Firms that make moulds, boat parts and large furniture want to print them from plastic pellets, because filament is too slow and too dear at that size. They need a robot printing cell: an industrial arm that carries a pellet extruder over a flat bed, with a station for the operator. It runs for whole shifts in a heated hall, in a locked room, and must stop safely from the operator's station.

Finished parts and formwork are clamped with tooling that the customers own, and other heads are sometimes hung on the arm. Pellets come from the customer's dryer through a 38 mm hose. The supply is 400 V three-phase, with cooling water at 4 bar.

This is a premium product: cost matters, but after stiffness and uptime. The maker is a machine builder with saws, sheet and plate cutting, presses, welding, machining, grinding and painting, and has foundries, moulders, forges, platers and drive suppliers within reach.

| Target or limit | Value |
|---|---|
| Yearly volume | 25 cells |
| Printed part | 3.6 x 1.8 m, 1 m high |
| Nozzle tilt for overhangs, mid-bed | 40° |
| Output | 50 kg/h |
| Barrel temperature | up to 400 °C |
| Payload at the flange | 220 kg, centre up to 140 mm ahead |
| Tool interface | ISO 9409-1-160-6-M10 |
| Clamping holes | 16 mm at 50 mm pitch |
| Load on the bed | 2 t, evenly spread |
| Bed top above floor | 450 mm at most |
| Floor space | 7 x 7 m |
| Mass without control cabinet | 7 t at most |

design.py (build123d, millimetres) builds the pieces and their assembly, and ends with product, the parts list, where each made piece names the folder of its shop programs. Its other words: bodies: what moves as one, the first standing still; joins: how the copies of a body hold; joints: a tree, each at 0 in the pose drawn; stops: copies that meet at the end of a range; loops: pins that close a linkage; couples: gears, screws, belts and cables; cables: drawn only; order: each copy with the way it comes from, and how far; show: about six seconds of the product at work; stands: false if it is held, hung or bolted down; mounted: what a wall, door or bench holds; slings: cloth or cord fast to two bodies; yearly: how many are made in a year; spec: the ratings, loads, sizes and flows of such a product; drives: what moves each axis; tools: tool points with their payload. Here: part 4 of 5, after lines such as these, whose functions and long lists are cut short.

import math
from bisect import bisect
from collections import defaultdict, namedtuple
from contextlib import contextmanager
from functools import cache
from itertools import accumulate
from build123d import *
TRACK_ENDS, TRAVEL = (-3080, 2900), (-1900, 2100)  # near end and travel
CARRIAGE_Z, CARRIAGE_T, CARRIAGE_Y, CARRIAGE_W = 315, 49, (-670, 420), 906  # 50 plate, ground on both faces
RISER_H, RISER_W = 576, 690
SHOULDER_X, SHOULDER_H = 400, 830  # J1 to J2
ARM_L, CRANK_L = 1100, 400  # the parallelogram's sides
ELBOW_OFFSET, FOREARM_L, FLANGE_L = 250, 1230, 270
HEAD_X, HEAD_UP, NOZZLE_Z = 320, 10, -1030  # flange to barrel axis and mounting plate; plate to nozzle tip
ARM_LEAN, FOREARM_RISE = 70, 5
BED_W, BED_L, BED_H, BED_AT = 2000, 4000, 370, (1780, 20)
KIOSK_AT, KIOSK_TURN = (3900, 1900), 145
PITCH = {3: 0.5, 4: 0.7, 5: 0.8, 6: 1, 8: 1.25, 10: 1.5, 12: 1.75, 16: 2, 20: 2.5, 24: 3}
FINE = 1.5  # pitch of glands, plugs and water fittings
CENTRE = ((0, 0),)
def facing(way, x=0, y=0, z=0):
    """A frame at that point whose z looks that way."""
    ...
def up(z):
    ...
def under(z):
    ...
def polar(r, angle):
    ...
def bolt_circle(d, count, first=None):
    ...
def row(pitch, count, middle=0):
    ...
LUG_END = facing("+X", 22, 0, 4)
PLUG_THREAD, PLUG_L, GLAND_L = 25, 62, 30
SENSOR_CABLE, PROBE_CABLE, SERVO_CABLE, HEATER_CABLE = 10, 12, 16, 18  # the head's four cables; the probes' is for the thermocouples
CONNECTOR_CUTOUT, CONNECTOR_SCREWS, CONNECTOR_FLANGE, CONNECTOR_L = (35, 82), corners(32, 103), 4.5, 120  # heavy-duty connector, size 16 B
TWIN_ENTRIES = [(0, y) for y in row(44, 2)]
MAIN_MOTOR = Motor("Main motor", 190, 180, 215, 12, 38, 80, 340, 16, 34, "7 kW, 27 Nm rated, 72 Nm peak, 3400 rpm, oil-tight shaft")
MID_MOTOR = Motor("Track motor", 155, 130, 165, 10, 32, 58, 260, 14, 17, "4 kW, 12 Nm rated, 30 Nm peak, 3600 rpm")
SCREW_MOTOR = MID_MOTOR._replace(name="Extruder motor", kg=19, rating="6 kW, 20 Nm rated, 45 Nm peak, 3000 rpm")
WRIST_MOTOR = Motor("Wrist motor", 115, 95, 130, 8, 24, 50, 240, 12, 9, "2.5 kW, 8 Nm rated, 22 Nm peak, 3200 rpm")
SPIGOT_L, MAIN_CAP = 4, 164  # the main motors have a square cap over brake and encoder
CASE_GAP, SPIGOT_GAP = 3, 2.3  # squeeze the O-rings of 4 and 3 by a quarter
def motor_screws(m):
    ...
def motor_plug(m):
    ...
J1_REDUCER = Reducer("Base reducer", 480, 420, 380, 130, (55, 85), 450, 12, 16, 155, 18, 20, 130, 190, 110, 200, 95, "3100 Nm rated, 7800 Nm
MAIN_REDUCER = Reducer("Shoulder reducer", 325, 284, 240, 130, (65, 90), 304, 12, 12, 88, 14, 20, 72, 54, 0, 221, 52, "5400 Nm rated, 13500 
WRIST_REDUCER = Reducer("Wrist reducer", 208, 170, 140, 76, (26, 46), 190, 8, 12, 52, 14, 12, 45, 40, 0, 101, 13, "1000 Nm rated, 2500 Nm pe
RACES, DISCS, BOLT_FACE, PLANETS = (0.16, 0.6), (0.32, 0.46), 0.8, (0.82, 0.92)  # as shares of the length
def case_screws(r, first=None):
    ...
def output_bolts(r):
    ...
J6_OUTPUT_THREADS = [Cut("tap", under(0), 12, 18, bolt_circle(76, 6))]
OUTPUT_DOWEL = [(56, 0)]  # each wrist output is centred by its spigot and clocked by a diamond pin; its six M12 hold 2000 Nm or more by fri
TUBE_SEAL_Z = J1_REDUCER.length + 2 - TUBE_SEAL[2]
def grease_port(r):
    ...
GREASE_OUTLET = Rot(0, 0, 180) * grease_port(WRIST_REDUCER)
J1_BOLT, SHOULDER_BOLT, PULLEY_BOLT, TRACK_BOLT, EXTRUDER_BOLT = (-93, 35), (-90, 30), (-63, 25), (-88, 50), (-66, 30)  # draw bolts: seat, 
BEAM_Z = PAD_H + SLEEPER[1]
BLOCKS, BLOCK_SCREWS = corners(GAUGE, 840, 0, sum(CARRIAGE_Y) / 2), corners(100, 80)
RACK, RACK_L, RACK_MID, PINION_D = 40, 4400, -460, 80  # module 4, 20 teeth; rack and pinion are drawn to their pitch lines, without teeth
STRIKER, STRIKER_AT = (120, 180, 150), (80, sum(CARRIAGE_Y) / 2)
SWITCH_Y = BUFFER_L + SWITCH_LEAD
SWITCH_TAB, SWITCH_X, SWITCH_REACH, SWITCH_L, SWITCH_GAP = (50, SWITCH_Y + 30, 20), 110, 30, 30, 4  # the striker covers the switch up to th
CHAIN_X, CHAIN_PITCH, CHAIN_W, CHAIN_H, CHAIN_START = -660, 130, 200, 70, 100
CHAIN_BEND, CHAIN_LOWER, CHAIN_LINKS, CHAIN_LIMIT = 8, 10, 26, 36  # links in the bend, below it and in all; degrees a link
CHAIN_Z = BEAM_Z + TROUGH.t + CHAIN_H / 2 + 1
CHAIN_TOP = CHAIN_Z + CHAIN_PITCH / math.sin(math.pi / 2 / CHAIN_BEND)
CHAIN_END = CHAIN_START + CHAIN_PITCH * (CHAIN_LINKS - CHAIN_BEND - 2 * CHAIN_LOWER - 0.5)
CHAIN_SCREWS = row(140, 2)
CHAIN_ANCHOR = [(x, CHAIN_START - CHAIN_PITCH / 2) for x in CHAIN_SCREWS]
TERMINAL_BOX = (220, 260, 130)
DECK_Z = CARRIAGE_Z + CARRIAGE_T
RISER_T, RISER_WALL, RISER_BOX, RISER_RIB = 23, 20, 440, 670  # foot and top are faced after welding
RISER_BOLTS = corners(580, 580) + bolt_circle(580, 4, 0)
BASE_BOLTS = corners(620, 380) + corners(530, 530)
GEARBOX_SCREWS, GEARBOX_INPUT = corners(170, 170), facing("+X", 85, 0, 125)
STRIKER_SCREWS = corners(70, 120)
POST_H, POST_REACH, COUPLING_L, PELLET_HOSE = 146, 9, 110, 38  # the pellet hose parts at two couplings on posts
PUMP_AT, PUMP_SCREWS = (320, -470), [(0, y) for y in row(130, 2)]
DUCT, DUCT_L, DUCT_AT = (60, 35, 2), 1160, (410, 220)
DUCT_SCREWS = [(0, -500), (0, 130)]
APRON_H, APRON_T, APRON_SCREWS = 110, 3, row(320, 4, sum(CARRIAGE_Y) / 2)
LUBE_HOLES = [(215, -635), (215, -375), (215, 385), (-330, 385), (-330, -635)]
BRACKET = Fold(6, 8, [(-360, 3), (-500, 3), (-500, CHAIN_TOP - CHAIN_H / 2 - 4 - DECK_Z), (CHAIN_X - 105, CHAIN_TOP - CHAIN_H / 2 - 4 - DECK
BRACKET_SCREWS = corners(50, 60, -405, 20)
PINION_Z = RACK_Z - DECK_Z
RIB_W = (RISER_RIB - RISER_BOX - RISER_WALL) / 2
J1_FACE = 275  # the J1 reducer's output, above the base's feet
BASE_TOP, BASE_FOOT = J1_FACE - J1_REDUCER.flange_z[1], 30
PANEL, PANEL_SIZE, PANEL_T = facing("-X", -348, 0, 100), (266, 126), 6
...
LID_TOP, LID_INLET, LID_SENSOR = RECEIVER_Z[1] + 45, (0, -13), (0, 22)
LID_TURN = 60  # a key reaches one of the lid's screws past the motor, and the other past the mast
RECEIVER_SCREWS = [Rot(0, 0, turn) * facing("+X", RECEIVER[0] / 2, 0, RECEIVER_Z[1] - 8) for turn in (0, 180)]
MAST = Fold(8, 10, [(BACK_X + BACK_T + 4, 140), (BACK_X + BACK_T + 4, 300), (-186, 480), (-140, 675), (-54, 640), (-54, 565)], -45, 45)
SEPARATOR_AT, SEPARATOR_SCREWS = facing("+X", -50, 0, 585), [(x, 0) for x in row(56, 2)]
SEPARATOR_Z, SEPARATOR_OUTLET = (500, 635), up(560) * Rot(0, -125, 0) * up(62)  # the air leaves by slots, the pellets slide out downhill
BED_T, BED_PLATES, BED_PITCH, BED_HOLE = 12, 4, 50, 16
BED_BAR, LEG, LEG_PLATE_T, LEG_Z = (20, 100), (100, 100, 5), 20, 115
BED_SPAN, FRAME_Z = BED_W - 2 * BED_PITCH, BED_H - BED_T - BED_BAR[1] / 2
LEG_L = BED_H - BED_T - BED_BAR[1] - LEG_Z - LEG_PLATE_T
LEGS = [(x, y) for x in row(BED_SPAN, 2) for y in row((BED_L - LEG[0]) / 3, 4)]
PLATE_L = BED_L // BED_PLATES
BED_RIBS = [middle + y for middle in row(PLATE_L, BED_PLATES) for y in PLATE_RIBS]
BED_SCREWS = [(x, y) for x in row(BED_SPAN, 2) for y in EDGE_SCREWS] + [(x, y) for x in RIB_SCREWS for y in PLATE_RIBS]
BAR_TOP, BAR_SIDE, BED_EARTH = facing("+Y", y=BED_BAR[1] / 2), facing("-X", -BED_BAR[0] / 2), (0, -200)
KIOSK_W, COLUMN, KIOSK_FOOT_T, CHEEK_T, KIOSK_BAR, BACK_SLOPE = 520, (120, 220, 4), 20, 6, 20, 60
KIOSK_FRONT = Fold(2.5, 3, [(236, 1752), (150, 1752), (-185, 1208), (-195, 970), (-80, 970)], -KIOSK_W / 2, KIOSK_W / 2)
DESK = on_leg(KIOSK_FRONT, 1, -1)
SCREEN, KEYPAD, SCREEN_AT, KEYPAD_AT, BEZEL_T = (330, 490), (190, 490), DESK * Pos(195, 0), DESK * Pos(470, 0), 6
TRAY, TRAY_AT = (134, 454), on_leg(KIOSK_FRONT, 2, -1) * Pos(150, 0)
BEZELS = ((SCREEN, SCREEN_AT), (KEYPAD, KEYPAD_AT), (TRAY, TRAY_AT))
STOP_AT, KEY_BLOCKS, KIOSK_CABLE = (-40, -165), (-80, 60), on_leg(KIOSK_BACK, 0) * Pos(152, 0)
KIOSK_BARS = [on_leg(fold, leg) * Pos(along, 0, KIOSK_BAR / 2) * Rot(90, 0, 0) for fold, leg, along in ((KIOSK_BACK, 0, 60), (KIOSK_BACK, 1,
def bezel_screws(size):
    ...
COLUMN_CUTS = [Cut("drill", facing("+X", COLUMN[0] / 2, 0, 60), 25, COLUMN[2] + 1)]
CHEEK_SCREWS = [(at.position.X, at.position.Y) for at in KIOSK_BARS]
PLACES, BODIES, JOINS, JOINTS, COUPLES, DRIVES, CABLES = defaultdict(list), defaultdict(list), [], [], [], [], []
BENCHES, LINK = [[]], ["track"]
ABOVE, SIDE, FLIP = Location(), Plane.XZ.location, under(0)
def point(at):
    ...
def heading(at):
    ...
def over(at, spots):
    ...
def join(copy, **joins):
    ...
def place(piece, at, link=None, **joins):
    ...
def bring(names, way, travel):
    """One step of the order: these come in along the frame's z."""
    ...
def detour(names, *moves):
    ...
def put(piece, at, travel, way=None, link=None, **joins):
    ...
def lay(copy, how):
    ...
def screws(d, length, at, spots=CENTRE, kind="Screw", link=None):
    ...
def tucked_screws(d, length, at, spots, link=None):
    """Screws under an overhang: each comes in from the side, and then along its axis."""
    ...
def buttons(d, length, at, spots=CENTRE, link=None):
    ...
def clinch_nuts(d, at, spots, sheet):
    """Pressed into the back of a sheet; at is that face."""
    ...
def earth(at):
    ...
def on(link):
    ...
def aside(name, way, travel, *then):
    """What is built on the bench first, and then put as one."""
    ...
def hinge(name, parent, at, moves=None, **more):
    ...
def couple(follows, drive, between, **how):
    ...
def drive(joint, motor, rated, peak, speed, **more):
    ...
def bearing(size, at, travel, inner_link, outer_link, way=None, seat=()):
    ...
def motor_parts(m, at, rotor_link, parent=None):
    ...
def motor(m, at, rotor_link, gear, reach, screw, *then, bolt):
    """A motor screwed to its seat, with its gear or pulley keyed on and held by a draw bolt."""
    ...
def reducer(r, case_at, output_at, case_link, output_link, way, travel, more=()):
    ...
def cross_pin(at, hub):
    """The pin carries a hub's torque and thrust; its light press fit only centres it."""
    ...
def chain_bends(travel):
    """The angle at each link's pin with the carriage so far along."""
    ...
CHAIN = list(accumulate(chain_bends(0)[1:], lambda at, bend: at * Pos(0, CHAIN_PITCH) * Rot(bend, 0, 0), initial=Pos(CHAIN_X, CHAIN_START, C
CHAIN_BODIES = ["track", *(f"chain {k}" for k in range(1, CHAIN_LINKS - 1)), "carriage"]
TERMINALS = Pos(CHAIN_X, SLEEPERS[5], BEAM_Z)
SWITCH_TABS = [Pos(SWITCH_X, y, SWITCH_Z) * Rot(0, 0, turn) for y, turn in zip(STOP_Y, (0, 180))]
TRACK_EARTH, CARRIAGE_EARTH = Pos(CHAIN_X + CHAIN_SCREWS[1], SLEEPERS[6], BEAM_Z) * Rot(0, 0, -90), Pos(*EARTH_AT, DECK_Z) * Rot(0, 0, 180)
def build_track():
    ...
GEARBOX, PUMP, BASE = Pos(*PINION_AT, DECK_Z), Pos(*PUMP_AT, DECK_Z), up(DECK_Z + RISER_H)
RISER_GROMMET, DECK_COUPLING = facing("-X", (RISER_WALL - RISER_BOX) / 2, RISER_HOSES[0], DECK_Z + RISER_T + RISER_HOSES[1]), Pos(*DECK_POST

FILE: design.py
def build_carriage():
    with aside("carriage plate", ABOVE, 170):
        put("Striker", Pos(*STRIKER_AT, CARRIAGE_Z), 20)
        carriage = put("Carriage", up(CARRIAGE_Z), 20)
        screws(16, 60, Pos(*STRIKER_AT, DECK_Z - 17), STRIKER_SCREWS)
    screws(12, 50, up(DECK_Z - 13), [(x + u, y + v) for x, y in BLOCKS for u, v in BLOCK_SCREWS])
    # The bellows' ends lie on self-adhesive hook-and-loop tape, and peel off for service
    put("Near bellows", facing("-Y", y=CARRIAGE_Y[0]), 320, ABOVE, glue=[carriage, "End plate-1"])
    put("Far bellows", facing("-Y", y=TRACK_ENDS[1]), 320, ABOVE, glue=[carriage, "End plate-2"])
    for way, side in (("+X", 1), ("-X", -1)):
        face = facing(way, side * (CARRIAGE_W / 2 + APRON_T), 0, CARRIAGE_Z + CARRIAGE_T / 2)
        put("Apron", facing("+X", side * (CARRIAGE_W + APRON_T) / 2 - APRON_T / 2, 0, face.position.Z), 30, face)
        buttons(6, 12, face, [(y, 0) for y in APRON_SCREWS])

    with aside("riser", ABOVE, 250):
        z, half = DECK_Z + RISER_T, RISER_WALL / 2
        foot = put("Riser foot", up(DECK_Z), 20)
        walls = put("Riser wall", [facing("-Y", 0, y + half, z) for y in row(RISER_BOX, 2)], 50, ABOVE, weld=foot)
        webs = [put(web, facing("+X", x - half, 0, z), RISER_H, ABOVE, weld=[foot, *walls]) for web, x in zip(("Riser back", "Riser web"), row(RISER_BOX, 2))]
        ribs = [rib for y, wall in zip(row(RISER_RIB - RIB_W, 2), walls) for rib in put("Riser rib", [facing("+X", x - half, y, z) for x in row(RISER_BOX, 2)], RISER_H, ABOVE, weld=[foot, wall])]
        put("Riser top", BASE * up(-RISER_T), 30, weld=walls + webs + ribs)
    tucked_screws(20, 50, up(DECK_Z + RISER_T), RISER_BOLTS)
    put("Riser grommet", RISER_GROMMET, 40)
    put("Hose coupling", DECK_COUPLING, 30)

    # 12 Nm x 20 on a pinion of 80: 5.5 kN, and 750 mm/s at 3600 rpm
    with aside("track drive", ABOVE, 200):
        shaft = bring([place("Track gearbox", GEARBOX), place("Track gearbox shaft", GEARBOX, "pinion")], ABOVE, 20)[1]
        pinion = put("Pinion", GEARBOX * up(PINION_Z), 60, FLIP, "pinion", press=shaft)
        put("Pin cap", GEARBOX * under(PINION_Z), 12, link="pinion")
        screws(12, 30, GEARBOX * under(PINION_Z - CAP_T), link="pinion")
    screws(12, 35, GEARBOX * up(16), GEARBOX_SCREWS)
    hinge("pinion", "carriage", GEARBOX)
    pair, hub = motor(MID_MOTOR, GEARBOX * GEARBOX_INPUT, "track rotor", "Track gearbox input", 130, 30, bolt=TRACK_BOLT)
    couple("pinion", "track", (pinion, "Rack-1"), ratio=360 / math.pi / PINION_D, unit=True)
    couple("track rotor", "pinion", (hub, shaft), ratio=20, unit=True)
    drive("track", pair, 5500, 13500, 750)

    put("Cable duct", facing("-Y", *DUCT_AT, DECK_Z + DUCT[1] / 2), 60, ABOVE)
    put("Screw M6x12", over(Pos(*DUCT_AT, DECK_Z + DUCT[2]), DUCT_SCREWS), 60)
    bring([place("Grease pump", PUMP), place("Grease cup", PUMP, press="Grease pump-1")], ABOVE, 60)  # the cup screws onto its pump
    screws(6, 16, PUMP * up(6), PUMP_SCREWS)
    earth(CARRIAGE_EARTH)

    put("Chain bracket", facing("-Y", 0, CHAIN_END, DECK_Z), 60, ABOVE)
    screws(8, 20, Pos(0, CHAIN_END, DECK_Z + BRACKET.t), BRACKET_SCREWS)
    for k, (at, link, bend) in enumerate(zip(CHAIN, CHAIN_BODIES, chain_bends(0))):
        lay(place({"track": "Chain fixed end", "carriage": "Chain moving end"}.get(link, "Chain link"), at, link), "opened")
        if 0 < k < CHAIN_LINKS - 1:
            hinge(link, CHAIN_BODIES[k - 1], at * facing("+X"), range=[-bend, CHAIN_LIMIT - bend], limp=True)
    screws(6, 25, Pos(CHAIN_X, 0, CHAIN_Z - 22), CHAIN_ANCHOR, link="track")
    detour([place("Nut M6", at * FLIP, "track") for at in over(Pos(CHAIN_X, 0, BEAM_Z), CHAIN_ANCHOR)], (0, 0, -14), (-300, 0, 0))
    screws(6, 20, Pos(CHAIN_X, CHAIN_END, CHAIN_TOP - 22), [(x, 0) for x in CHAIN_SCREWS])


# ---------------------------------------------------------------- arm
TURRET = BASE * SIDE
SHOULDER = TURRET * Pos(SHOULDER_X, SHOULDER_H)
ARM = SHOULDER * Rot(0, 0, 90 + ARM_LEAN)
CRANK = SHOULDER * Rot(0, 0, 180 + FOREARM_RISE) * up(CRANK_Z)
ELBOW = ARM * Pos(ARM_L, 0) * Rot(0, 0, FOREARM_RISE - 90 - ARM_LEAN)
LEVER = ELBOW * Rot(0, 0, 180) * up(CRANK_Z)
SHIELD = LEVER * NEAR
ROD = CRANK * Pos(CRANK_L, 0, ROD_Z - CRANK_Z) * Rot(0, 0, ARM_LEAN - 90 - FOREARM_RISE)
SHAFTS, PLATE, BOX = ELBOW * facing("+X", 0, ELBOW_OFFSET), ELBOW * ELBOW_BACK, ELBOW * Pos(BOX_PAD.position)
WRIST, FOREARM_COUPLING = ELBOW * Pos(FOREARM_L, ELBOW_OFFSET), SHAFTS * up(NOSE_X) * FOREARM_POST * Rot(0, 0, -135)
BEND = WRIST * Rot(0, 0, -FOREARM_RISE)
FLANGE = facing("+X", *(BEND * Pos(FLANGE_L, 0)).position)
HEAD = Pos(FLANGE.position + Vector(HEAD_X, 0, HEAD_UP))
J1_MOTOR = TURRET * J1_MOTOR_SEAT * up(PLINTH_WASHER[1] + PLINTH_T) * Rot(0, 0, 180)
SHOULDER_FACES = {"J2": SHOULDER * under(-HUB_Z), "J3": SHOULDER * up(HUB_Z)}
SHOULDER_MOTORS = {axis: at * up(MAIN_REDUCER.flange_z[1] + MOTOR_FLANGE_L) * Rot(0, 0, 180) for axis, at in SHOULDER_FACES.items()}
WRIST_MOTORS = {"J4": PLATE * Pos(*SIDE_MOTORS[0], PLATE_T + SLIDE_T), "J5": PLATE * Pos(*SIDE_MOTORS[1], PLATE_T + SLIDE_T), "J6": PLATE * up(PLATE_T + SPACER_L)}


def build_base():
    r, face = J1_REDUCER, TURRET * J1_SEAT
    put("Base", BASE, 40)
    screws(20, 50, BASE * up(BASE_FOOT), BASE_BOLTS)
    put("Connector plate", BASE * PANEL, 30)
    screws(6, 14, BASE * PANEL * up(PANEL_T), PANEL_SCREWS)
    put("Base connector", over(BASE * PANEL * up(PANEL_T), PANEL_PLUGS[:2]), 30)
    put("Twin base connector", over(BASE * PANEL * up(PANEL_T), PANEL_PLUGS[2:]), 30)
    put("Screw M4x10", over(BASE * PANEL * up(PANEL_T + CONNECTOR_FLANGE), PANEL_CUTS[0].spots), CONNECTOR_L + 10)
    reducer(r, face, face, "carriage", "turret", ABOVE, 80, [place("Centre gear", face, "turret"), place("Centre tube seal", face * up(TUBE_SEAL_Z))])
    screws(12, 50, face * under(r.flange_z[0]), case_screws(r))
    put("Grease nipple", face * grease_port(r), 20)
    hinge("J1", "carriage", BASE * up(J1_FACE), "turret", range=[-180, 180])
    with on("turret"):
        put("Turret", TURRET, 40, ABOVE)
        screws(20, 70, TURRET * TURRET_FLOOR, output_bolts(r))
        put("Oil plug", TURRET * TURRET_FLOOR * Pos(*J1_VENT), 30)
        put("Harness bush", TURRET * TURRET_FLOOR, 40, press="Turret-1")
        put("Plinth washer", over(TURRET * J1_MOTOR_SEAT, motor_screws(MAIN_MOTOR)), 30)
        put("Motor plinth", TURRET * J1_MOTOR_SEAT * up(PLINTH_WASHER[1]), 300)  # its pilot is set in sealant
        put("O-ring 174x3", J1_MOTOR * up(-SPIGOT_L - SPIGOT_GAP / 2), 30)


def pinned(pin, at, length, seat, cap="Pin cap"):
    """A headed pin, pressed into its lug, with a cap on its far end."""
    copy = put(pin, at, length + 2, press=seat)
    put(cap, at * under(-math.ceil(length)), 24)
    screws(12, 30, at * under(-math.ceil(length) - CAP_T))
    return copy


def build_shoulder():
    r = MAIN_REDUCER
    foot, lug = TURRET * Pos(*BALANCER_FOOT, BALANCER_Z), ARM * Pos(*ARM_LUG, BALANCER_Z)
    span = lug.position - foot.position
    strut = foot * Rot(0, 0, math.degrees(math.atan2(span.Z, span.X)))
    hinge("J2", "turret", SHOULDER * FLIP, "lower arm", range=[-75 + ARM_LEAN, 75 + ARM_LEAN])
    hinge("crank", "turret", SHOULDER * FLIP)
    hinge("balancer", "turret", foot * FLIP)
    JOINTS.append({"name": "balancer rod", "type": "slide", "on": "balancer", "moves": "balancer rod", "at": point(lug), "axis": heading(strut * facing("+X"))})
    with on("lower arm"), aside("lower arm", ABOVE, 700):
        arm = put("Lower arm", ARM, 20)
        with aside("balancer", ARM * FLIP, 200):
            ends = bring([place("Balancer cylinder", strut, "balancer"), place("Balancer piston", strut * Pos(span.length, 0), "balancer rod")], ARM, 20)
            rings = [bearing("NNF5005", at * up(-BALANCER_EYE / 2), 50, *links, seat=end) for at, links, end in zip((foot, lug), (("turret", "balancer"), ("lower arm", "balancer rod")), ends)]
        pinned("Balancer pin", ARM * ARM_PIN, BALANCER_PIN_L, [arm, rings[1]])
        with on("crank"), aside("crank", ARM, 70):
            crank, cap = put("Crank", CRANK, 20), SHOULDER * under(HUB_FACE - HUB_BEARING)
            journal = put("Crank journal", SHOULDER, 60, cap, press=crank)
            join(bearing("RE15030", cap * FLIP, 50, "crank", "lower arm", cap), press=journal)
            put("Journal cap", cap, 20)
            screws(8, 30, cap * up(JOURNAL_CAP_T), JOURNAL_SCREWS)
    pinned("Balancer pin", TURRET * TURRET_PIN, BALANCER_PIN_L, ["Turret-1", rings[0]])
    put("Lifting eye", TURRET * EYE_SEAT, 50)
    pair, gear = motor(MAIN_MOTOR, J1_MOTOR, "J1 rotor", "Base input gear", 110, 70, (-700, 0, 0), bolt=J1_BOLT)
    couple("J1 rotor", "J1", (gear, "Centre gear-1"), ratio=-J1_REDUCER.ratio, unit=True)
    drive("J1", pair, 3100, 7800, 95)
    for axis, link, output, joint in (("J2", "lower arm", ARM * ARM_SEAT, "J2"), ("J3", "crank", CRANK * up(HUB_Z - CRANK_Z), "crank")):
        face = SHOULDER_FACES[axis]
        carrier = reducer(r, face, output, "turret", link, face, 90)
        screws(20, 140, output * up(BOLT_FACE * r.length), output_bolts(r), link=link)
        put("O-ring 276x4", face * up(r.length + CASE_GAP / 2), 20)
        put("Motor flange", face * up(r.flange_z[1]), 60)
        screws(12, 120, face * up(r.flange_z[1] + MOTOR_FLANGE_L), case_screws(r))
        put("Oil plug", over(SHOULDER_MOTORS[axis], OIL_PLUGS), 30)
        put("O-ring 174x3", SHOULDER_MOTORS[axis] * up(-SPIGOT_L - SPIGOT_GAP / 2), 30)
        pair, gear = motor(MAIN_MOTOR, SHOULDER_MOTORS[axis], f"{axis} rotor", "Shoulder input gear", 110, 30, bolt=SHOULDER_BOLT)
        couple(f"{axis} rotor", joint, (gear, carrier), ratio=r.ratio if axis == "J2" else -r.ratio, unit=True)
        drive(axis, pair, 5000, 13500, 90, **({"with": "J2"} if axis == "J3" else {}))


def build_elbow():
    # 20 to 160 degrees between arm and crank; as on all parallel-link arms, the controller narrows this where J2 leans back.
    hinge("J3", "lower arm", ELBOW * FLIP, "forearm", range=[-135, 5])
    hinge("rod", "crank", ROD * FLIP)
    rings = [bearing("NNF5010", ARM * at * up(-40), 60, "forearm", "lower arm", seat="Lower arm-1") for at in ARM_HEAD]
    put("Elbow housing", ELBOW, 300, ELBOW * facing("+Y"))
    put("Elbow pin", ELBOW, 320, press=rings)
    put("Elbow sleeve", ELBOW * FLIP, 70)
    screws(16, 45, ELBOW * under(-EAR_Z[1] - 11))
    put("Elbow lever", LEVER, 30)
    screws(16, 80, LEVER * NEAR, LEVER_BOLTS)
    with on("rod"), aside("rear rod", facing("-X"), 1300):
        rear_rod = put("Rear rod", ROD, 20)
        rings = [bearing("NNF5008", at * up(-36), 50, link, "rod", seat=rear_rod) for at, link in zip(over(ROD * NEAR, ROD_ENDS), ("crank", "forearm"))]
    for at, link, lever, inner in zip((CRANK, LEVER), ("crank", "forearm"), ("Crank-1", "Elbow lever-1"), rings):
        with on(link):
            pinned("Rod pin", at * Pos(*TIP[0]) * NEAR * up(-PIN_HEAD), ROD_PIN_L, [lever, inner], "Rod cap")


def cartridge(quill, at, link, turn=0, gear=None):
    """A bevel's shaft in its quill, with the pulley or gear on its other end; the frame is at the bevel's apex."""
    end, shaft_at, parent = QUILL_LONG if quill == "Long quill" else QUILL_END, at * Rot(0, 0, turn), LINK[-1]
    hinge(link, parent, at)
    with aside(link + " cartridge", at, 90):
        housing = put(quill, at, 20)
        with on(link):
            shaft = put("Long cross shaft" if end == QUILL_LONG else "Short cross shaft", shaft_at, end)
            for z, way in ((BEVEL_BACK, at * FLIP), (end - 9, at)):
                join(bearing("6002", at * up(z), 50, link, parent, way, housing), press=shaft)
            bevel = put("Mitre gear", shaft_at, 40, at * FLIP, press=shaft)
            cross_pin(shaft_at * up(BEVEL_PIN), bevel)
            if gear:
                wheel = put(gear, shaft_at, 50, press=shaft)
                cross_pin(shaft_at * up(end + 6), wheel)
    screws(6, 45 if quill == "Trunnion" else 20, at * up(QUILL_END), QUILL_SCREWS)
    if not gear:  # a pulley covers the screws
        with on(link):
            wheel = put("Wrist pulley", shaft_at * up(end), 50, press=shaft)
            cross_pin(shaft_at * up(end + 6), wheel)
    return bevel, wheel


def steady(x, core):
    join(bearing("6702", SHAFTS * up(x), x + 20, "J6 rotor", "middle shaft", SHAFTS * FLIP), press=core)


def output_dowel(at, seat):
    """Its lands stand across the line to the spigot's centre."""
    put("Diamond pin", at * Pos(*OUTPUT_DOWEL[0]), 60, press=seat)


def grease_fittings(at, travel):
    put("Grease nipple", at * grease_port(WRIST_REDUCER), travel)
    put("Outlet plug", at * GREASE_OUTLET * up(-0.5), travel)


def sealed_cap(axis, at, seal):
    cap = put(f"{axis} input cap", at, 20)
    put(f"Lip seal {seal.shaft}", at * up(seal.z), 60, at * FLIP, press=cap)
    return cap


def input_cap(axis, at, seal, size, shaft_link, shaft, travel):
    """Shuts a wrist reducer's grease room, and carries its input shaft; it is pressed onto that on the bench."""
    with aside(f"{axis} cap", at, travel):
        cap = sealed_cap(axis, at, seal)
        join(bearing(size, at * up(CAP_FLOOR), 60, shaft_link, LINK[-1], at * FLIP, cap), press=shaft)

def build_wrist():
    r, back, half_tooth = WRIST_REDUCER, SHAFTS * FLIP, 9
    j4, j5, j6 = WRIST * J4_SEAT, WRIST * J5_SEAT, FLANGE * under(J6_FACE - FLANGE_L)
    # The bare wrist's ranges: with the head's hoses on, the controller allows less.
    hinge("J4", "forearm", SHAFTS * up(FOREARM_L + J4_FACE), "wrist", range=[-280, 280])
    hinge("J5", "wrist", WRIST * FLIP, "bend", range=[-120 - FOREARM_RISE, 120 - FOREARM_RISE])
    hinge("J6", "bend", FLANGE, "head", range=[-360, 360])
    hinge("outer shaft", "forearm", SHAFTS * up(WALL_X))
    hinge("middle shaft", "wrist", SHAFTS * under(FOREARM_L + J4_FACE))
    hinge("J5 input", "wrist", j5)
    with aside("forearm and wrist", SHAFTS, 300), on("wrist"):
        housing = put("Wrist housing", WRIST, 20)
        inner = bearing("6802", SHAFTS * up(J6_SHAFT[1] - 5), 200, "J6 rotor", "wrist", back, housing)
        with on("J6 rotor"), aside("core shaft", back, 200):
            core = put("Core shaft", SHAFTS, 20, press=inner)
            join(bearing("6802", SHAFTS * up(CORE_REAR), 130, "J6 rotor", "middle shaft"), press=core)
            put("Core spacer", SHAFTS * up(CORE_REAR + CORE_BEARING[2]), 130)
            core_bevel = put("Mitre gear", SHAFTS * under(FOREARM_L + APEX_6), 100, SHAFTS, press=core)
            cross_pin(SHAFTS * up(FOREARM_L + APEX_6 - BEVEL_PIN), core_bevel)
            steady(STEADIES[1], core)
        put("Sealing cap", WRIST * ANVIL_CAP, 240, press=housing)
        with on("middle shaft"), aside("middle shaft", back, FOREARM_L):
            middle_bevel = put("Hollow mitre gear", SHAFTS * under(FOREARM_L + APEX_5), 20)
            join(bearing("6007", SHAFTS * up(FOREARM_L + J4_FACE), 40, "middle shaft", "wrist", back, housing), press=middle_bevel)
            middle = put("Middle shaft", SHAFTS, 50, back, press=middle_bevel)
        steady(STEADIES[0], core)
        bevel_5, pulley_5 = cartridge("Long quill", WRIST * Pos(APEX_5, 0) * FLIP, "J5 cross shaft", half_tooth)
        bevel_6, pulley_6 = cartridge("Short quill", WRIST * Pos(APEX_6, 0), "J6 cross shaft", half_tooth)

        with on("bend"):
            bend = put("Bend body", BEND, 240, WRIST * facing("+X"))
            trunnion_bevel, trunnion_pulley = cartridge("Trunnion", BEND, "trunnion shaft", half_tooth)
            join(bearing("61818", WRIST * up(FORK_Z - 13), 70, "bend", "wrist", seat=housing), press="Trunnion-1")
            input_bevel, input_6 = cartridge("Short quill", BEND * facing("+X"), "J6 input", gear="Socket input gear")
            with aside("J6 cap", FLANGE, 90):
                sealed_cap("J6", j6, J6_SEAL)
            put("O-ring 164x3", j6 * up(CAP_FLOOR - SPIGOT_GAP / 2), 90, FLANGE)
            carrier_6 = reducer(r, j6, j6, "bend", "head", FLANGE, 70)
            screws(8, 30, j6 * under(r.flange_z[0]), case_screws(r))
            grease_fittings(j6, 20)
        with on("head"):
            with aside("tool flange", FLANGE, 30):
                flange = put("Tool flange", FLANGE * up(-FLANGE_T), 20)
                output_dowel(j6, flange)
                put("Dowel 10x20", FLANGE * Pos(*TOOL_DOWEL[0], -10), 30, press=flange)
            screws(12, 25, FLANGE * up(PILOT_FLOOR - FLANGE_SINK - FLANGE_T), J6_OUTPUT_THREADS[0].spots)

        with on("bend"):
            output_dowel(BEND * J5_SEAT, bend)
        carrier_5 = reducer(r, j5, BEND * J5_SEAT, "wrist", "bend", j5, 60)
        screws(12, 80, BEND * J5_SEAT * up(BOLT_FACE * r.length), output_bolts(r), link="bend")
        grease_fittings(j5, 16)
        put("O-ring 164x3", j5 * up(CAP_FLOOR - SPIGOT_GAP / 2), 90)
        with aside("J5 input", j5, 100):
            input_5 = put("Stub input gear", j5, 20, link="J5 input")
            join(bearing("6002", j5 * up(-9), 30, "J5 input", "bend", j5 * FLIP), press=input_5)
            input_cap("J5", j5, J5_SEAL, "6002", "J5 input", input_5, 90)
            with on("J5 input"):
                input_pulley = put("Wrist pulley", WRIST * under(-QUILL_LONG), 50, press=input_5)
                cross_pin(WRIST * under(-QUILL_LONG - 6), input_pulley)
        screws(8, 75, j5 * up(CAP_BACK), case_screws(r))
        belt_5 = put("J5 belt", WRIST * under(-QUILL_LONG - PULLEY_HUB - 0.5), 30)
        belt_6 = put("J6 belt", WRIST * up(QUILL_END + PULLEY_HUB + 0.5), 30)
        far_post = WRIST * FORK_FAR * Pos(*IDLERS[APEX_5])
        put("Roller spacer", far_post, 130)
        for at, length in ((far_post * up(QUILL_LONG - QUILL_END), 100), (WRIST * FORK_NEAR * Pos(*IDLERS[APEX_6]), 40)):
            detour([place("Tension roller", at)], at.y_axis.direction * -4, at.z_axis.direction * 70)
            screws(8, length, at * up(IDLER_SEAT))
        for cover, at, (apex, depth) in (("Near wrist cover", FORK_NEAR, NEAR_COVER), ("Far wrist cover", FORK_FAR, FAR_COVER)):
            put(cover, WRIST * at, depth + 10)
            screws(5, 16, WRIST * at * up(COVER_RIM), cover_screws(apex))

        output_dowel(j4, housing)
        carrier_4 = reducer(r, j4, j4, "forearm", "wrist", back, FOREARM_L, [place("Hollow input seal", j4 * up(8))])
        screws(12, 80, j4 * up(BOLT_FACE * r.length), output_bolts(r))
        put("O-ring 164x3", j4 * up(CAP_FLOOR - SPIGOT_GAP / 2), FOREARM_L, link="forearm")
        with on("outer shaft"), aside("outer shaft", back, FOREARM_L):
            outer = put("Outer shaft", SHAFTS, 20)
            input_4 = put("Hollow input gear", SHAFTS * under(FOREARM_L + J4_FACE), 50, SHAFTS, press=outer)
            with on("forearm"):
                input_cap("J4", j4, J4_SEAL, "61811", "outer shaft", input_4, FOREARM_L)
        with on("forearm"):
            put("Forearm", SHAFTS * up(NOSE_X), FOREARM_L, back)
            tucked_screws(8, 70, SHAFTS * under(NOSE_X + TUBE_FLANGES[1]), case_screws(r, 0))
            grease_fittings(j4, 20)
            put("Hose coupling", FOREARM_COUPLING, 30)
    screws(12, 35, SHAFTS * up(NOSE_X + TUBE_FLANGES[0]), FOREARM_SCREWS)

    join(bearing("6007", SHAFTS * up(WALL_X), 160, "outer shaft", "forearm", back, "Elbow housing-1"), press=outer)
    stages = []
    for axis, link, shaft, pulley, x, bush, side in (("J4", "outer shaft", outer, "Outer pulley", BELT_4, OUTER_BUSH, 90), ("J5", "middle shaft", middle, "Middle pulley", BELT_5, MIDDLE_BUSH, -90)):
        wheel, _ = bring([place(pulley, SHAFTS * up(x), link), place(bush.name, SHAFTS * up(x), link, clamp=shaft)], back, x + 50)
        stages.append((axis, link, wheel, lay(place("Motor belt", SHAFTS * up(x) * Rot(0, 0, side)), "threaded")))  # slack, over the pulley's flanges
    with aside("motor plate", back, 80):
        plate = put("Motor plate", PLATE, 20)
        join(bearing("6805", PLATE, 20, "middle shaft", "forearm", SHAFTS, plate), press=middle)
    screws(10, 30, PLATE * up(PLATE_T), PLATE_SCREWS)
    put("Motor slide", over(PLATE * up(PLATE_T), SIDE_MOTORS), 30)
    screws(10, 40, PLATE * up(PLATE_T + SLIDE_T), SLIDE_SCREWS)
    # 8 Nm x 1.5 x 101 x 0.8; J6 has no first stage. The head asks about 700 Nm of J5, and 220 kg at 140 from the flange ask 940.
    for axis, link, wheel, belt in stages:
        pair, pulley = motor(WRIST_MOTOR, WRIST_MOTORS[axis], f"{axis} rotor", "Motor pulley", 100, 20, bolt=PULLEY_BOLT)
        couple(f"{axis} rotor", link, (pulley, wheel), belt=belt)
        drive(axis, pair, 950, 1900, 125, **({"with": "J4"} if axis == "J5" else {}))
    for at in BELT_WINDOWS:
        put("Window cap", ELBOW * at, 20, press="Elbow housing-1")
    with on("J6 rotor"):
        cross_pin(SHAFTS * up(COUPLING_PIN), put("Coupling", WRIST_MOTORS["J6"], 60, press=core))
    put("Motor spacer", PLATE * up(PLATE_T), 300)
    drive("J6", motor_parts(WRIST_MOTOR, WRIST_MOTORS["J6"], "J6 rotor", "wrist"), 640, 1750, 190, **{"with": "J4"})
    screws(8, 120, WRIST_MOTORS["J6"] * up(WRIST_MOTOR.flange), motor_screws(WRIST_MOTOR))

    couple("outer shaft", "J4", (input_4, carrier_4), ratio=r.ratio, unit=True)
    couple("J5 input", "J5", (input_5, carrier_5), ratio=r.ratio, unit=True)
    couple("J5 cross shaft", "J5 input", (pulley_5, input_pulley), belt=belt_5)
    couple("middle shaft", "J5 cross shaft", (middle_bevel, bevel_5), ratio=-1)
    couple("J6 input", "J6", (input_6, carrier_6), ratio=r.ratio, unit=True)
    couple("trunnion shaft", "J6 input", (trunnion_bevel, input_bevel), ratio=-1)
    couple("J6 cross shaft", "trunnion shaft", (pulley_6, trunnion_pulley), belt=belt_6)
    couple("J6 rotor", "J6 cross shaft", (core_bevel, bevel_6), ratio=-1)

    floor, board = BOX * BOX_FLOOR, BOX * BOARD_AT * up(STANDOFF_H - BOX_TRAY.t)
    with aside("junction box", floor, 30):
        tray = put("Junction box", BOX, 20, floor)
        put("Standoff", over(board * up(-STANDOFF_H), BOARD_HOLES), 20, press=tray)
        clinch_nuts(5, BOX * BOX_TOP * under(-BOX_TRAY.t), LID_SCREWS, tray)
    screws(8, 16, floor, BOX_SCREWS)
    put("Sensor board", board, 20)
    screws(3, 6, board * up(BOARD_T), BOARD_HOLES)
    for wall, spots in ((BOX_BACK, BOX_PLUGS), (BOX_FRONT, BOX_PLUGS[::-1])):
        *glands, plug = over(BOX * wall, spots)
        put("Cable gland", glands, 30)
        put("Plug", plug, 30)
        detour([place("Plug nut", at * under(-BOX_TRAY.t)) for at in over(BOX * wall, BOX_PLUGS)], (BOX * wall).z_axis.direction * -40, floor.z_axis.direction * BOX_H)
    put("Junction lid", BOX * Rot(0, 90, 0), BOX_H + 20, floor)
    buttons(5, 8, BOX * BOX_TOP * up(BOX_LID.t), LID_SCREWS)
    put("Elbow shield", SHIELD, 30)
    buttons(6, 16, SHIELD * up(PANEL_T), SHIELD_SCREWS)
    put("Hose grommet", SHIELD * SHIELD_HOSES, 20)


# ---------------------------------------------------------------- extruder
FEED, EXTRUDER_MOTOR = HEAD * Pos(FEED_X, 0), HEAD * up(GEARBOX_TOP) * Rot(0, 0, 90)
RECEIVER_AT = FEED * Rot(0, 0, LID_TURN)
PROBES = [HEAD * Rot(0, 0, PROBE_TURN) * facing("+X", BARREL_D / 2, 0, z) for z in HEATERS]


def guard_ring(z, travel):
    put("Guard ring", HEAD * up(z), travel, FLIP)
    put("Lead grommet", over(HEAD * up(z), LEAD_HOLES), 20, FLIP)


def build_head():
    front, sides = FLANGE * up(ADAPTER_L + BACK_T), (("-Y", -1), ("+Y", 1))
    put("Tool adapter", FLANGE, 30)
    put("Back plate", FLANGE * up(ADAPTER_L), 30)
    screws(10, 130, front, TOOL_SCREWS)
    put("Hose mast", HEAD * facing("-Y"), 30, FLANGE)
    screws(6, 20, front * up(MAST.t), MAST_SCREWS)
    put("Pellet separator", HEAD, 60, FLANGE)
    screws(6, 20, HEAD * SEPARATOR_AT * under(-MAST.t), SEPARATOR_SCREWS)
    hinge("screw", "head", HEAD * up(SPINDLE_PIN))
    with aside("extruder", FLANGE, 320):
        mount = put("Mounting plate", HEAD, 20)
        earth(HEAD * HEAD_EARTH)
        put("Pressure amplifier", HEAD * AMPLIFIER_AT, 30)
        funnel = put("Receiver funnel", FEED, 20)
        put("Receiver tube", RECEIVER_AT, 30, weld=funnel)
        screws(6, 20, FEED * under(MOUNT_T - 10), FUNNEL_SCREWS)
        put("Receiver lid", RECEIVER_AT, 30)
        put("Level sensor", RECEIVER_AT * Pos(*LID_SENSOR, LID_TOP), 170)
        put(f"Dowel 10x{LINER_DOWEL}", HEAD * under(10) * Pos(*BARREL_DOWELS[0]), 20, press=mount)
        put("Long diamond pin", HEAD * FLIP * Pos(*BARREL_DOWELS[1]), 20, press=mount)
        with aside("feed throat", FLIP, 30):
            throat = put("Feed throat", HEAD, 20)
            put("Feed liner", HEAD, THROAT[1] + 10, press=throat)
        put("Dowel 10x20", HEAD * under(10 - THROAT[1]) * Pos(*BARREL_DOWELS[0]), 20, press=throat)
        put("Diamond pin", HEAD * under(-THROAT[1]) * Pos(*BARREL_DOWELS[1]), 20, press=throat)
        for port in WATER_PORTS:
            put("Water fitting", HEAD * port, 30)
        for port in WATER_PLUGS:
            put("Water plug", HEAD * port, 30)
        barrel = [put("Barrel", HEAD, 20, FLIP)]
        screws(10, 200, HEAD * up(MOUNT_T - BARREL_SINK), BARREL_SCREWS)
        guard_ring(RING_Z[0], 300)
        screws(6, 20, HEAD * under(RING_Z[0]), [(x, -y) for x, y in RING_SCREWS])
        put("Barrel stud", over(HEAD * up(BARREL_JOINTS[0] + STUD_REACH), BARREL_SCREWS), 40, FLIP)
        for z in BARREL_JOINTS:
            put("Dowel 10x20", over(HEAD * under(z + 10), BARREL_DOWELS), 20, press=barrel[-1])
            barrel.append(put("Barrel section", HEAD * up(z), STUD_L, FLIP))
        for z, length in zip(HEATERS, barrel):
            put("Heater band", HEAD * up(z), z - BARREL_END + HEATER_L + 20, FLIP, clamp=length)
            screws(5, 20, HEAD * up(z) * HEATER_LUG, HEATER_SCREWS)
        put("Thermocouple", PROBES, 30)
        guard_ring(RING_Z[1], 120)
        adapter = put("Nozzle adapter", HEAD, 100, FLIP)
        put("Nozzle heater", HEAD * up(NOZZLE_HEATER_Z), 40, FLIP, clamp=adapter)
        screws(5, 20, HEAD * up(NOZZLE_HEATER_Z) * NOZZLE_LUG)
        for piece, port in (("Pressure sensor", PRESSURE_PORT), ("Thermocouple", DIE_PROBE), ("Burst plug", BURST_PORT)):
            put(piece, HEAD * port, 45)
        put("Nose shroud", HEAD * up(DIE_END), 90, FLIP)
        put("Nut M10", [at * Rot(0, 0, 30) for at in over(HEAD * under(DIE_END - SHROUD_T), BARREL_SCREWS)], 30)
        put("Nozzle", HEAD, 40, FLIP)
        put("Lip seal 42", HEAD * under(CARRIER_Z[0] + 14), 30, ABOVE, press=put("Seal carrier", HEAD, 30))
        with on("screw"), aside("screw and spindle", ABOVE, 1000):
            spindle = put("Drive spindle", HEAD, 20)
            join(bearing("32010", HEAD * up(CARRIER_Z[1]), 40, "screw", "head", FLIP), press=spindle)
            join(bearing("32010", HEAD * up(SPINDLE_COLLAR[1]), 70, "screw", "head"), press=spindle)
            put("Extruder screw", HEAD, 60, FLIP)
            put("Spring pin 12x55", HEAD * facing("+Y", 0, -27.5, SPINDLE_PIN), 80, press=spindle)
        put("Shim", HEAD * up(SPINDLE_COLLAR[1] + 20), 60)
        put("Diamond pin", [at * Rot(0, 0, 90) for at in over(HEAD * up(MOUNT_T), THRUST_DOWELS)], 20, press=mount)
        put("Thrust housing", HEAD, 450)
        screws(10, 120, HEAD * up(THRUST_SEAT), THRUST_SCREWS)
        put("Grease nipple", HEAD * THRUST_NIPPLE, 20)
        shaft = bring([place("Extruder gearbox", HEAD), place("Extruder gearbox shaft", HEAD, "screw")], ABOVE, 400)[1]
        pair, hub = motor(SCREW_MOTOR, EXTRUDER_MOTOR, "screw rotor", "Extruder gearbox input", 320, 240, bolt=EXTRUDER_BOLT)
    for way, side in sides:
        face = HEAD * facing(way, y=side * (HEAD_W / 2 + GUSSET_T))
        put("Gusset", HEAD * facing("-Y", y=side * (HEAD_W + GUSSET_T) / 2 + GUSSET_T / 2), 30, face)
        screws(10, 30, face, [(x, -side * z) for x, z in GUSSET_BACK + GUSSET_FRONT])
    for guard, turn in (("Front guard", 0), ("Rear guard", 180)):
        put(guard, HEAD * Rot(0, 0, turn), 140, Rot(0, 0, turn) * facing("+X"))
        for at in GUARD_SCREWS:
            put("Button screw M5x10", [HEAD * Rot(0, 0, turn) * up(z + RING_T / 2) * at * up(GUARD_T / 2) for z in RING_Z], 20)
    for at in RECEIVER_SCREWS:
        put("Button screw M5x10", RECEIVER_AT * at, 150)
    put("Head connector", HEAD * HEAD_BOX, 30)
    screws(6, 12, HEAD * HEAD_BOX * up(3), HEAD_BOX_SCREWS)
    # 20 Nm x 15 x 0.95, 200 rpm: about 60 kg of pellets an hour
    couple("screw rotor", "screw", (hub, shaft), ratio=15, unit=True)
    drive("screw", pair, 285, 640, 1200)


# ---------------------------------------------------------------- bed and kiosk
BED, KIOSK = Pos(*BED_AT), Pos(*KIOSK_AT) * Rot(0, 0, KIOSK_TURN)
CONSOLE = KIOSK * SIDE


def build_bed():
    with aside("print bed", ABOVE, 400):
        across = lambda turn, x: BED * Rot(0, 0, turn) * facing("-Y", x, 0, FRAME_Z)
        beams = put("Bed beam", [across(turn, -BED_SPAN / 2) for turn in (0, 180)], 20, ABOVE)
        ribs = dict(zip(BED_RIBS, put("Bed rib", [across(90, y) for y in BED_RIBS], 120, ABOVE, weld=beams)))
        for x, y in LEGS:  # each stands where a rib meets a beam, and carries both
            leg = put("Bed leg", BED * Pos(x, y, LEG_Z + LEG_PLATE_T + LEG_L / 2), 20, FLIP, weld=[beams[x > 0], ribs[y]])
            put("Leg plate", BED * Pos(x, y, LEG_Z), 20, FLIP, weld=leg)
            with aside(f"{leg} foot", FLIP, 80):
                put("Levelling foot", BED * Pos(x, y), 20)
                put("Nut M16", BED * Pos(x, y) * under(LEG_Z), 90, ABOVE)
        screws(12, 16, across(180, -BED_SPAN / 2) * BAR_SIDE, [BED_EARTH])  # for the building's earth lead
        for y in row(PLATE_L, BED_PLATES):
            put("Bed plate", BED * Pos(0, y, BED_H - BED_T), 30)
            screws(8, 20, BED * Pos(0, y, BED_H), BED_SCREWS, "Sunk screw")


def build_kiosk():
    with aside("kiosk", ABOVE, 400):
        foot = put("Kiosk foot", KIOSK, 20)
        column = put("Kiosk column", KIOSK, 20, weld=foot)
        back = put("Kiosk back", CONSOLE, 400, ABOVE, weld=column)
        with aside("kiosk front", CONSOLE, KIOSK_W + 20):
            front = put("Kiosk front", CONSOLE, 20)
            for size, at in BEZELS:
                clinch_nuts(4, CONSOLE * at * under(-KIOSK_FRONT.t), bezel_screws(size), front)
        for at, panel in zip(KIOSK_BARS, (back, back, front, front)):
            put("Kiosk bar", CONSOLE * at, KIOSK_W + 20, weld=panel)
        for z, face in ((KIOSK_W / 2, ABOVE), (-KIOSK_W / 2 - CHEEK_T, FLIP)):
            put("Kiosk cheek", CONSOLE * up(z), 20, CONSOLE * face)
            put("Button screw M6x16", [CONSOLE * Pos(*p) * face * up(KIOSK_W / 2 + CHEEK_T) for p in CHEEK_SCREWS], 30)
        put("Touchscreen", CONSOLE * SCREEN_AT, 60)
        bring([place("Keypad", CONSOLE * KEYPAD_AT), *(place("Key block", CONSOLE * KEYPAD_AT * Pos(0, y, BEZEL_T)) for y in KEY_BLOCKS)], CONSOLE * DESK, 60)
        put("Keyboard tray", CONSOLE * TRAY_AT, 60)
        for size, at in BEZELS:
            buttons(4, 12, CONSOLE * at * up(BEZEL_T), bezel_screws(size))
        put("Stop button", CONSOLE * KEYPAD_AT * Pos(*STOP_AT, BEZEL_T), 40)


for link, build in (("track", build_track), ("carriage", build_carriage), ("carriage", build_base), ("turret", build_shoulder), ("forearm", build_elbow), ("forearm", build_wrist),
                    ("head", build_head), ("track", build_bed), ("track", build_kiosk)):
    with on(link):
        build()


# ================================================================ cables and hoses
# A split bush grips each line where it leaves J1. The harness's sleeve, which guards it in the arm's windows, is left out
JACKET, PALE, EARTH_WIRE = "#141416 rubber", "#e6dfcc plastic", "green plastic"


def cable(d, *runs, finish=JACKET):
    CABLES.append({"d": d, "finish": finish, "through": [spot for run in runs for spot in run]})


def via(link, at, *spots):
    return [[link, point(each)] for each in over(at, spots)]


def leaves(link, at):
    return [[link, point(at), heading(at)]]


def enters(link, at):
    return leaves(link, at * FLIP)


def socket_of(m, at):
    return at * facing("+X", *motor_plug(m))


def through_chain(x, high=0):
    start = TERMINALS * facing("-Y", x, -TERMINAL_BOX[1] - 20, CHAIN_Z - BEAM_Z + high)
    return leaves("track", start) + [spot for link, at in zip(CHAIN_BODIES, CHAIN) for spot in leaves(link, at * facing("+Y", -x, CHAIN_PITCH / 2, high))]


def to_base(x, high, y):
    return through_chain(x, high) + via("carriage", ABOVE, (CHAIN_X + x, CHAIN_END + 115, CHAIN_TOP + 20 - high), (CHAIN_X + x / 2 + 30, y / 2 - 20 + high, 920))


def through_j1(u, v):
    return leaves("carriage", BASE * Pos(u, v, 150)) + [spot for z in (BUSH_Z[0] - 4, BUSH_Z[1] + 7) for spot in leaves("turret", BASE * Pos(u, v, TURRET_DECK + z))]


# Under the arm's hub the lines lie side by side in a slack loop, which pays out as the arm leans forward
LOOP_R, LOOP_SPREAD, LOOP_MIDDLE = 120, 0.85, 8
LOOP_BENDS = (((120, 340), -1, (135, 100)), ((300, 535), 1, (-90, -45, 0, 45, 80)), ((245, 780), -1, (-110, -155)))  # centre, sense, and where the lines pass


def slack_loop(u, z):
    return via("turret", TURRET, *(Vector(*centre, LOOP_MIDDLE + LOOP_SPREAD * z) + polar(LOOP_R + sense * u / 3, angle) for centre, sense, angles in LOOP_BENDS for angle in angles))


def through_arm(u, v, z):
    return (through_j1(u, v) + slack_loop(u, z)
            + via("lower arm", ARM, (275 - u, 80, -v), (420, -20 - u / 2, -v), (720, -15 - u / 2, -v), (880 + u, 75, -v), (990, 122, z), (1100, 130, z), (1210, 90, z)))


def to_riser(x):
    return through_chain(x) + via("carriage", ABOVE, (CHAIN_X + x, CHAIN_END + 135, CHAIN_TOP - 22))


def into_riser(entry):
    return [spot for z in (RISER_WALL + 6, -4) for spot in enters("carriage", RISER_GROMMET * Pos(*entry, z))]


def coupling_end(link, at, side):
    return leaves(link, at * facing("+X", side * (COUPLING_L / 2 - 4), 0, POST_H))


def through_shield(entry):
    return [spot for z in (-25, PANEL_T + 6) for spot in leaves("forearm", SHIELD * SHIELD_HOSES * Pos(*entry, z))]


def under_forearm(dy, dz):
    return (via("forearm", Pos(0, dy, dz), (-234, -130, 2520), (-110, -150, 2402), (95, -160, 2271), (322, -140, 2183))
            + via("head", Pos(0, dy, dz), (560, 20, 2165), (783, 160, 2274), (1060, 200, 2380)))

def build_cables():
    panel, slots = BASE * PANEL, iter(bolt_circle(HARNESS_CIRCLE, len(HARNESS)))
    inside = [leaves("carriage", at * under(PANEL_T - 5)) + via("carriage", at, (0, 25, -190)) for at in over(panel, PANEL_PLUGS)]
    # In the chain the pellet hose lies between the power and the signal cables.
    for d, x, high, plug, entry in ((22, -50, 0, 0, CENTRE[0]), (20, -26, 0, 1, CENTRE[0]), (HEATER_CABLE, -3, -10, 2, TWIN_ENTRIES[0]), (SERVO_CABLE, -3, 10, 2, TWIN_ENTRIES[1]),
                                    (PROBE_CABLE, 58, -14, 3, TWIN_ENTRIES[0]), (SENSOR_CABLE, 73, -14, 3, TWIN_ENTRIES[1])):
        cable(d, to_base(x, high, PANEL_PLUGS[plug][0]), enters("carriage", panel * Pos(*PANEL_PLUGS[plug]) * Pos(*entry, PANEL_T + CONNECTOR_L)))
    cable(14, through_chain(-72), via("carriage", ABOVE, (-730, -110, 752), (-725, -55, 695), (-710, -110, 640), (-630, -295, 585), (-380, -385, 510), (-200, -400, 495), (90, -385, 490)),
          enters("carriage", socket_of(MID_MOTOR, GEARBOX * GEARBOX_INPUT)))
    cable(6, leaves("carriage", socket_of(MID_MOTOR, GEARBOX * GEARBOX_INPUT)), via("carriage", PUMP, (-100, 50, 90)), enters("carriage", PUMP * facing("-X", -45, 0, 60)))

    # arm motors
    cable(14, inside[0], through_j1(*next(slots)), via("turret", TURRET, (90, 450, -80), (0, 680, -90), (40, 760, -290), (130, 810, -560)), enters("turret", socket_of(MAIN_MOTOR, SHOULDER_MOTORS["J2"])))
    for axis, z, reach in (("J5", -80, 470), ("J6", -66, 650), ("J4", -52, 560)):
        socket = socket_of(WRIST_MOTOR, WRIST_MOTORS[axis])
        side = -socket.position.Y
        cable(12, inside[1], through_arm(*next(slots), z), via("forearm", ELBOW, (-330, 120, z / 2 + 50), (-reach, 290, side / 3 + 110), (130 - reach, 400, side / 2 + 70)), enters("forearm", socket))
    (*glands_in, signal_in), (*glands_out, signal_out) = over(BOX * BOX_BACK, BOX_PLUGS), over(BOX * BOX_FRONT, BOX_PLUGS[::-1])
    to_box = lambda plug, z, port: inside[plug] + through_arm(*next(slots), z) + via("forearm", ELBOW, (-330, 130, z + 20), (-400, 300, z + 30), (-280, 402, -port.position.Y))
    through_box = lambda plug, z, k: to_box(plug, z, glands_in[k]) + enters("forearm", glands_in[k] * up(GLAND_L)) + leaves("forearm", glands_out[k] * up(GLAND_L))
    into_head = lambda x, y: enters("head", HEAD * facing("-Z", x, y, -10))
    cable(SENSOR_CABLE, to_box(3, -39, signal_in), enters("forearm", signal_in * up(PLUG_L)))
    cable(PROBE_CABLE, through_box(3, -26, 2), under_forearm(45, 8), into_head(10, 174))
    cable(SERVO_CABLE, through_box(2, 28, 1), under_forearm(30, -4), into_head(-24, 178))
    cable(HEATER_CABLE, through_box(2, 47, 0))
    for wall, y in zip((signal_in, signal_out), BOARD_PLUGS):
        cable(6, leaves("forearm", wall * under(-12)), enters("forearm", BOX * BOARD_AT * Pos(0, y, STANDOFF_H - BOX_TRAY.t + BOARD_T + 7)))
    cable(40, leaves("forearm", glands_out[0] * up(GLAND_L)), under_forearm(0, 0), into_head(-24, 146))
    cable(22, leaves("forearm", signal_out * up(PLUG_L)), under_forearm(28, 18), into_head(10, 146))
    cable(14, inside[0], through_j1(*next(slots)), via("turret", TURRET, (-20, 420, 100), (-70, 450, 150), (-250, 480, 145), (-345, 590, 40)), enters("turret", socket_of(MAIN_MOTOR, J1_MOTOR)))
    cable(14, inside[0], through_j1(*next(slots)), via("turret", TURRET, (20, 430, 100), (20, 660, 150), (60, 690, 300), (130, 800, 560)), enters("turret", socket_of(MAIN_MOTOR, SHOULDER_MOTORS["J3"])))

    # cooling water and pellets
    for x, y, z, entry, port in zip((58, 73), (-9, 9), (66, 82), WATER_ENTRIES, WATER_PORTS):
        slot = next(slots)
        cable(12, to_riser(x), via("carriage", DECK_COUPLING, (-110, -50 - y, POST_H + 100), (10, -y, POST_H + 55)), into_riser((-entry[0], entry[1])),
              via("carriage", BASE, (-80, -25 - y, -290), (*slot, -60)), through_arm(*slot, z),
              via("forearm", ELBOW, (-205, 55, z + 15)), through_shield(entry), via("forearm", ELBOW, (-150 + 2 * y, 190, 236), (60, 330 + 2 * y, 222), (280, 385 + 2 * y, 180)), under_forearm(y, -30)[:-2],
              via("head", HEAD, (-200, -160 - y, -260 - y)), enters("head", HEAD * port * up(24)))
    # The pellet hose is in three lengths; the middle one is drawn out of the arm by its couplings, with a new one behind it.
    cable(PELLET_HOSE, to_riser(29), via("carriage", DECK_COUPLING, (-195, -70, POST_H + 80)), coupling_end("carriage", DECK_COUPLING, -1))
    cable(PELLET_HOSE, coupling_end("carriage", DECK_COUPLING, 1), into_riser(PELLET_ENTRY), via("carriage", BASE, (-55, 40, -355), (0, 5, -150)), through_arm(0, 0, 0),
          via("forearm", ELBOW, (-205, 85, 40)), through_shield(PELLET_ENTRY), via("forearm", ELBOW, (-95, 245, 325), (130, 360, 295), (370, 360, 230)), coupling_end("forearm", FOREARM_COUPLING, -1))
    cable(PELLET_HOSE, coupling_end("forearm", FOREARM_COUPLING, 1), via("forearm", ABOVE, (50, -220, 2318), (213, -220, 2230), (420, -170, 2215)),
          via("head", ABOVE, (600, 20, 2250), (770, 150, 2370), (825, 150, 2650), (855, 30, 2984), (920, 0, 3260), (1035, 0, 3388), (1145, 0, 3290)), enters("head", HEAD * up(SEPARATOR_Z[1])), finish=PALE)
    cable(34, leaves("head", HEAD * SEPARATOR_OUTLET * up(-12)), enters("head", RECEIVER_AT * Pos(*LID_INLET, LID_TOP - 10)), finish=PALE)

    # extruder
    cable(16, leaves("head", socket_of(SCREW_MOTOR, EXTRUDER_MOTOR)), via("head", HEAD, (45, 170, 430), (105, 185, 240), (90, 190, 20), (150, 190, -95), (280, 190, -30), (250, 200, 95), (125, 212, 60), (150, 214, -70), (285, 214, -45), (280, 220, 115), (130, 165, 190), (20, 140, 190)),
          enters("head", HEAD * Pos(-10, 136, 120)), finish=PALE)
    cable(5, leaves("head", RECEIVER_AT * Pos(*LID_SENSOR, LID_TOP + 30)),
          via("head", HEAD, (-155, -30, 495), (-140, -95, 420), (-115, -125, 240), (-205, -130, 150), (-270, -130, 50), (-230, -130, -50), (-175, -115, -110), (-150, 0, -120), (-150, 110, -95), (-120, 150, -10)),
          enters("head", HEAD * facing("-X", -51, 150, 20)), finish=PALE)
    *strands, die_strand = bolt_circle(12, 5, 162)
    sensing, heating = LEAD_HOLES
    from_connector = lambda x, u, v: leaves("head", HEAD * facing("-Z", x + u, 113 + v, -10))
    into_guard = lambda x, u, v: from_connector(x, u, v) + via("head", HEAD, (x + u - 2, 80 + v, -75))
    through_ring = lambda hole, strand, z: [spot for rise in (RING_T + 4, -4) for spot in enters("head", HEAD * Pos(*hole) * Pos(*strand, z + rise))]
    for z, probe, strand in zip(HEATERS, PROBES, strands):
        for d, x, hole, last, terminal in ((6, -28, heating, (-38, 62, z + 30), HEAD * facing("-X", -14, 62, z)), (3, -10, sensing, (74, 36, z + 25), probe * up(25))):
            cable(d, into_guard(x, *strand), through_ring(hole, strand, RING_Z[0]), via("head", HEAD, last), enters("head", terminal))
    to_die = lambda hole, strand: [spot for z in RING_Z for spot in through_ring(hole, strand, z)]
    cable(4, into_guard(-28, *die_strand), to_die(heating, die_strand), via("head", HEAD, (-46, 52, NOZZLE_HEATER_Z + 30)), enters("head", HEAD * Rot(0, 0, 140) * facing("+X", DIE_D / 2 + 5, 0, NOZZLE_HEATER_Z + 4)))
    cable(3, into_guard(-10, *die_strand), to_die(sensing, die_strand), via("head", HEAD * DIE_PROBE, (0, 0, 25)))
    cable(3, leaves("head", HEAD * AMPLIFIER_AT * up(AMPLIFIER_L)), via("head", HEAD, (-80, 66, -105), (5, 64, -115)), to_die(sensing, (0, 0)), via("head", HEAD, (48, 52, -925), (64, 16, -934)),
          enters("head", HEAD * PRESSURE_PORT * up(PROBE_L)), finish="stainless steel")
    cable(4, from_connector(-44, 0, 12), via("head", HEAD, (-62, 126, -42)), enters("head", HEAD * Pos(AMPLIFIER_AT.position) * facing("+Y", 0, 15, -48)))

    # earth
    cable(5, leaves("track", TERMINALS * facing("+Y", 30, -20, 30)), enters("track", TRACK_EARTH * LUG_END), finish=EARTH_WIRE)
    cable(5, through_chain(-62, 14), via("carriage", ABOVE, (-710, -110, 725), (-680, -130, 630), (-640, -215, 530), (-560, -120, 420)), enters("carriage", CARRIAGE_EARTH * LUG_END), finish=EARTH_WIRE)
    cable(4, leaves("head", HEAD * facing("-Z", -42, 112, -10)), via("head", HEAD, (-36, 98, -30), (-30, 84, -18)), enters("head", HEAD * HEAD_EARTH * LUG_END), finish=EARTH_WIRE)

    # grease, to the four guide blocks and the pinion
    deck, below = up(DECK_Z + 14), up(CARRIAGE_Z - 14)
    routes = ([(235, -570)], [(235, -425)], [(255, -400), (350, -365), (360, -300), (360, 300), (345, 368), (270, 385)],
              [(245, -410), (355, -372), (368, -300), (368, 300), (350, 385), (250, 402), (-240, 402)], [(200, -440), (-220, -425), (-315, -480), (-330, -570)])
    for hole, route, outlet, guide in zip(LUBE_HOLES, routes, (-30, 0, 30, 15, -15), (BLOCKS[3], None, *BLOCKS[:3])):
        if guide:
            way = math.copysign(1, guide[1])
            end = via("carriage", below, ((hole[0] + guide[0]) / 2, hole[1] + 12 * way, -8)) + enters("carriage", below * facing("+Y" if way > 0 else "-Y", guide[0], guide[1] + 70 * way))
        else:
            end = via("carriage", below, (180, -385), (-110, -460)) + enters("carriage", GEARBOX * facing("+Y", 0, PINION_D / 2 + 1, PINION_Z + RACK / 2))
        cable(4, leaves("carriage", PUMP * facing("-X", -45, outlet, 40)), via("carriage", deck, *route), *(enters("carriage", Pos(*hole, z)) for z in (DECK_Z, CARRIAGE_Z)), end)

    # track and kiosk
    for tab, side in zip(SWITCH_TABS, (-1, 1)):
        start = tab * Pos(0, SWITCH_Y) * under(-SWITCH_REACH)
        cable(6, leaves("track", start), via("track", Pos(0, start.position.Y + 160), (100, -120, 68), (60, 0, 65), (-100, 0, 8), (-460, 0, 6), (-520, -side * 60, 5)),
              via("track", TERMINALS, (150 + side * 8, side * 50 - 200, 5 - BEAM_Z)), enters("track", TERMINALS * facing("+X", TERMINAL_BOX[0] / 2, side * 20 - 200, 50)))
    for at in (SCREEN_AT * under(-40), KEYPAD_AT * under(-40), KEYPAD_AT * Pos(*STOP_AT) * under(BEZEL_T - 26)):
        cable(8, leaves("track", CONSOLE * at), leaves("track", CONSOLE * at * up(30)), via("track", CONSOLE * KIOSK_CABLE, (0, 0)), via("track", KIOSK, (0, 0, 900), (0, 0, 140)))
    cable(16, enters("track", KIOSK * up(140)), leaves("track", KIOSK * COLUMN_CUTS[0].at), via("track", KIOSK, (230, 15, 36), (400, 10, 10), (550, -200, 10), (420, -440, 10), (250, -270, 10), (330, -30, 30), (560, 50, 14)),
          via("track", ABOVE, (3300, 2800, 8), (2400, 2980, 8), (0, 2990, 8), (-800, 2900, 8), (-870, 2000, 8), (-870, 610, 8)), enters("track", TERMINALS * facing("-X", -TERMINAL_BOX[0] / 2, -150, 50)))


build_cables()


# ================================================================ pieces
STEEL, S355, C45, ALLOY, STAINLESS, SHEET = "mild steel S235", "structural steel S355", "steel C45", "alloy steel 42CrMo4", "stainless steel 304", "steel DC01"
IRON, ALU, CAST_ALU = "ductile iron", "aluminium 6061-T6", "aluminium A356"
BLACK, WHITE, DARK, BRIGHT = "#202124 paint", "#eeede6 paint", "blackened steel", "steel"


def made(material, finish, *names):
    return {name: {"folder": name.lower().replace(" ", "_"), "material": material, "finish": finish} for name in names}


def tapped(cuts):
    return [{"male": False, "d": c.d, "pitch": c.pitch or PITCH[c.d], "from": point(at), "to": point(at * up(-c.depth))} for c in cuts if c.kind in ("tap", "nut") for at in over(c.at, c.spots)]


def stud(d, z0, z1, pitch=FINE):
    return [{"male": True, "d": d, "pitch": pitch, "from": [0, 0, z0], "to": [0, 0, z1]}]


def unit(title, *parts):
    """The parts of one bought unit: name, material, finish, grams and, if it has any, threads."""
    return {name: {"bought": title, "material": material, "finish": finish, "grams": round(grams), **({"threads": threads[0]} if threads else {})} for name, material, finish, grams, *threads in parts}
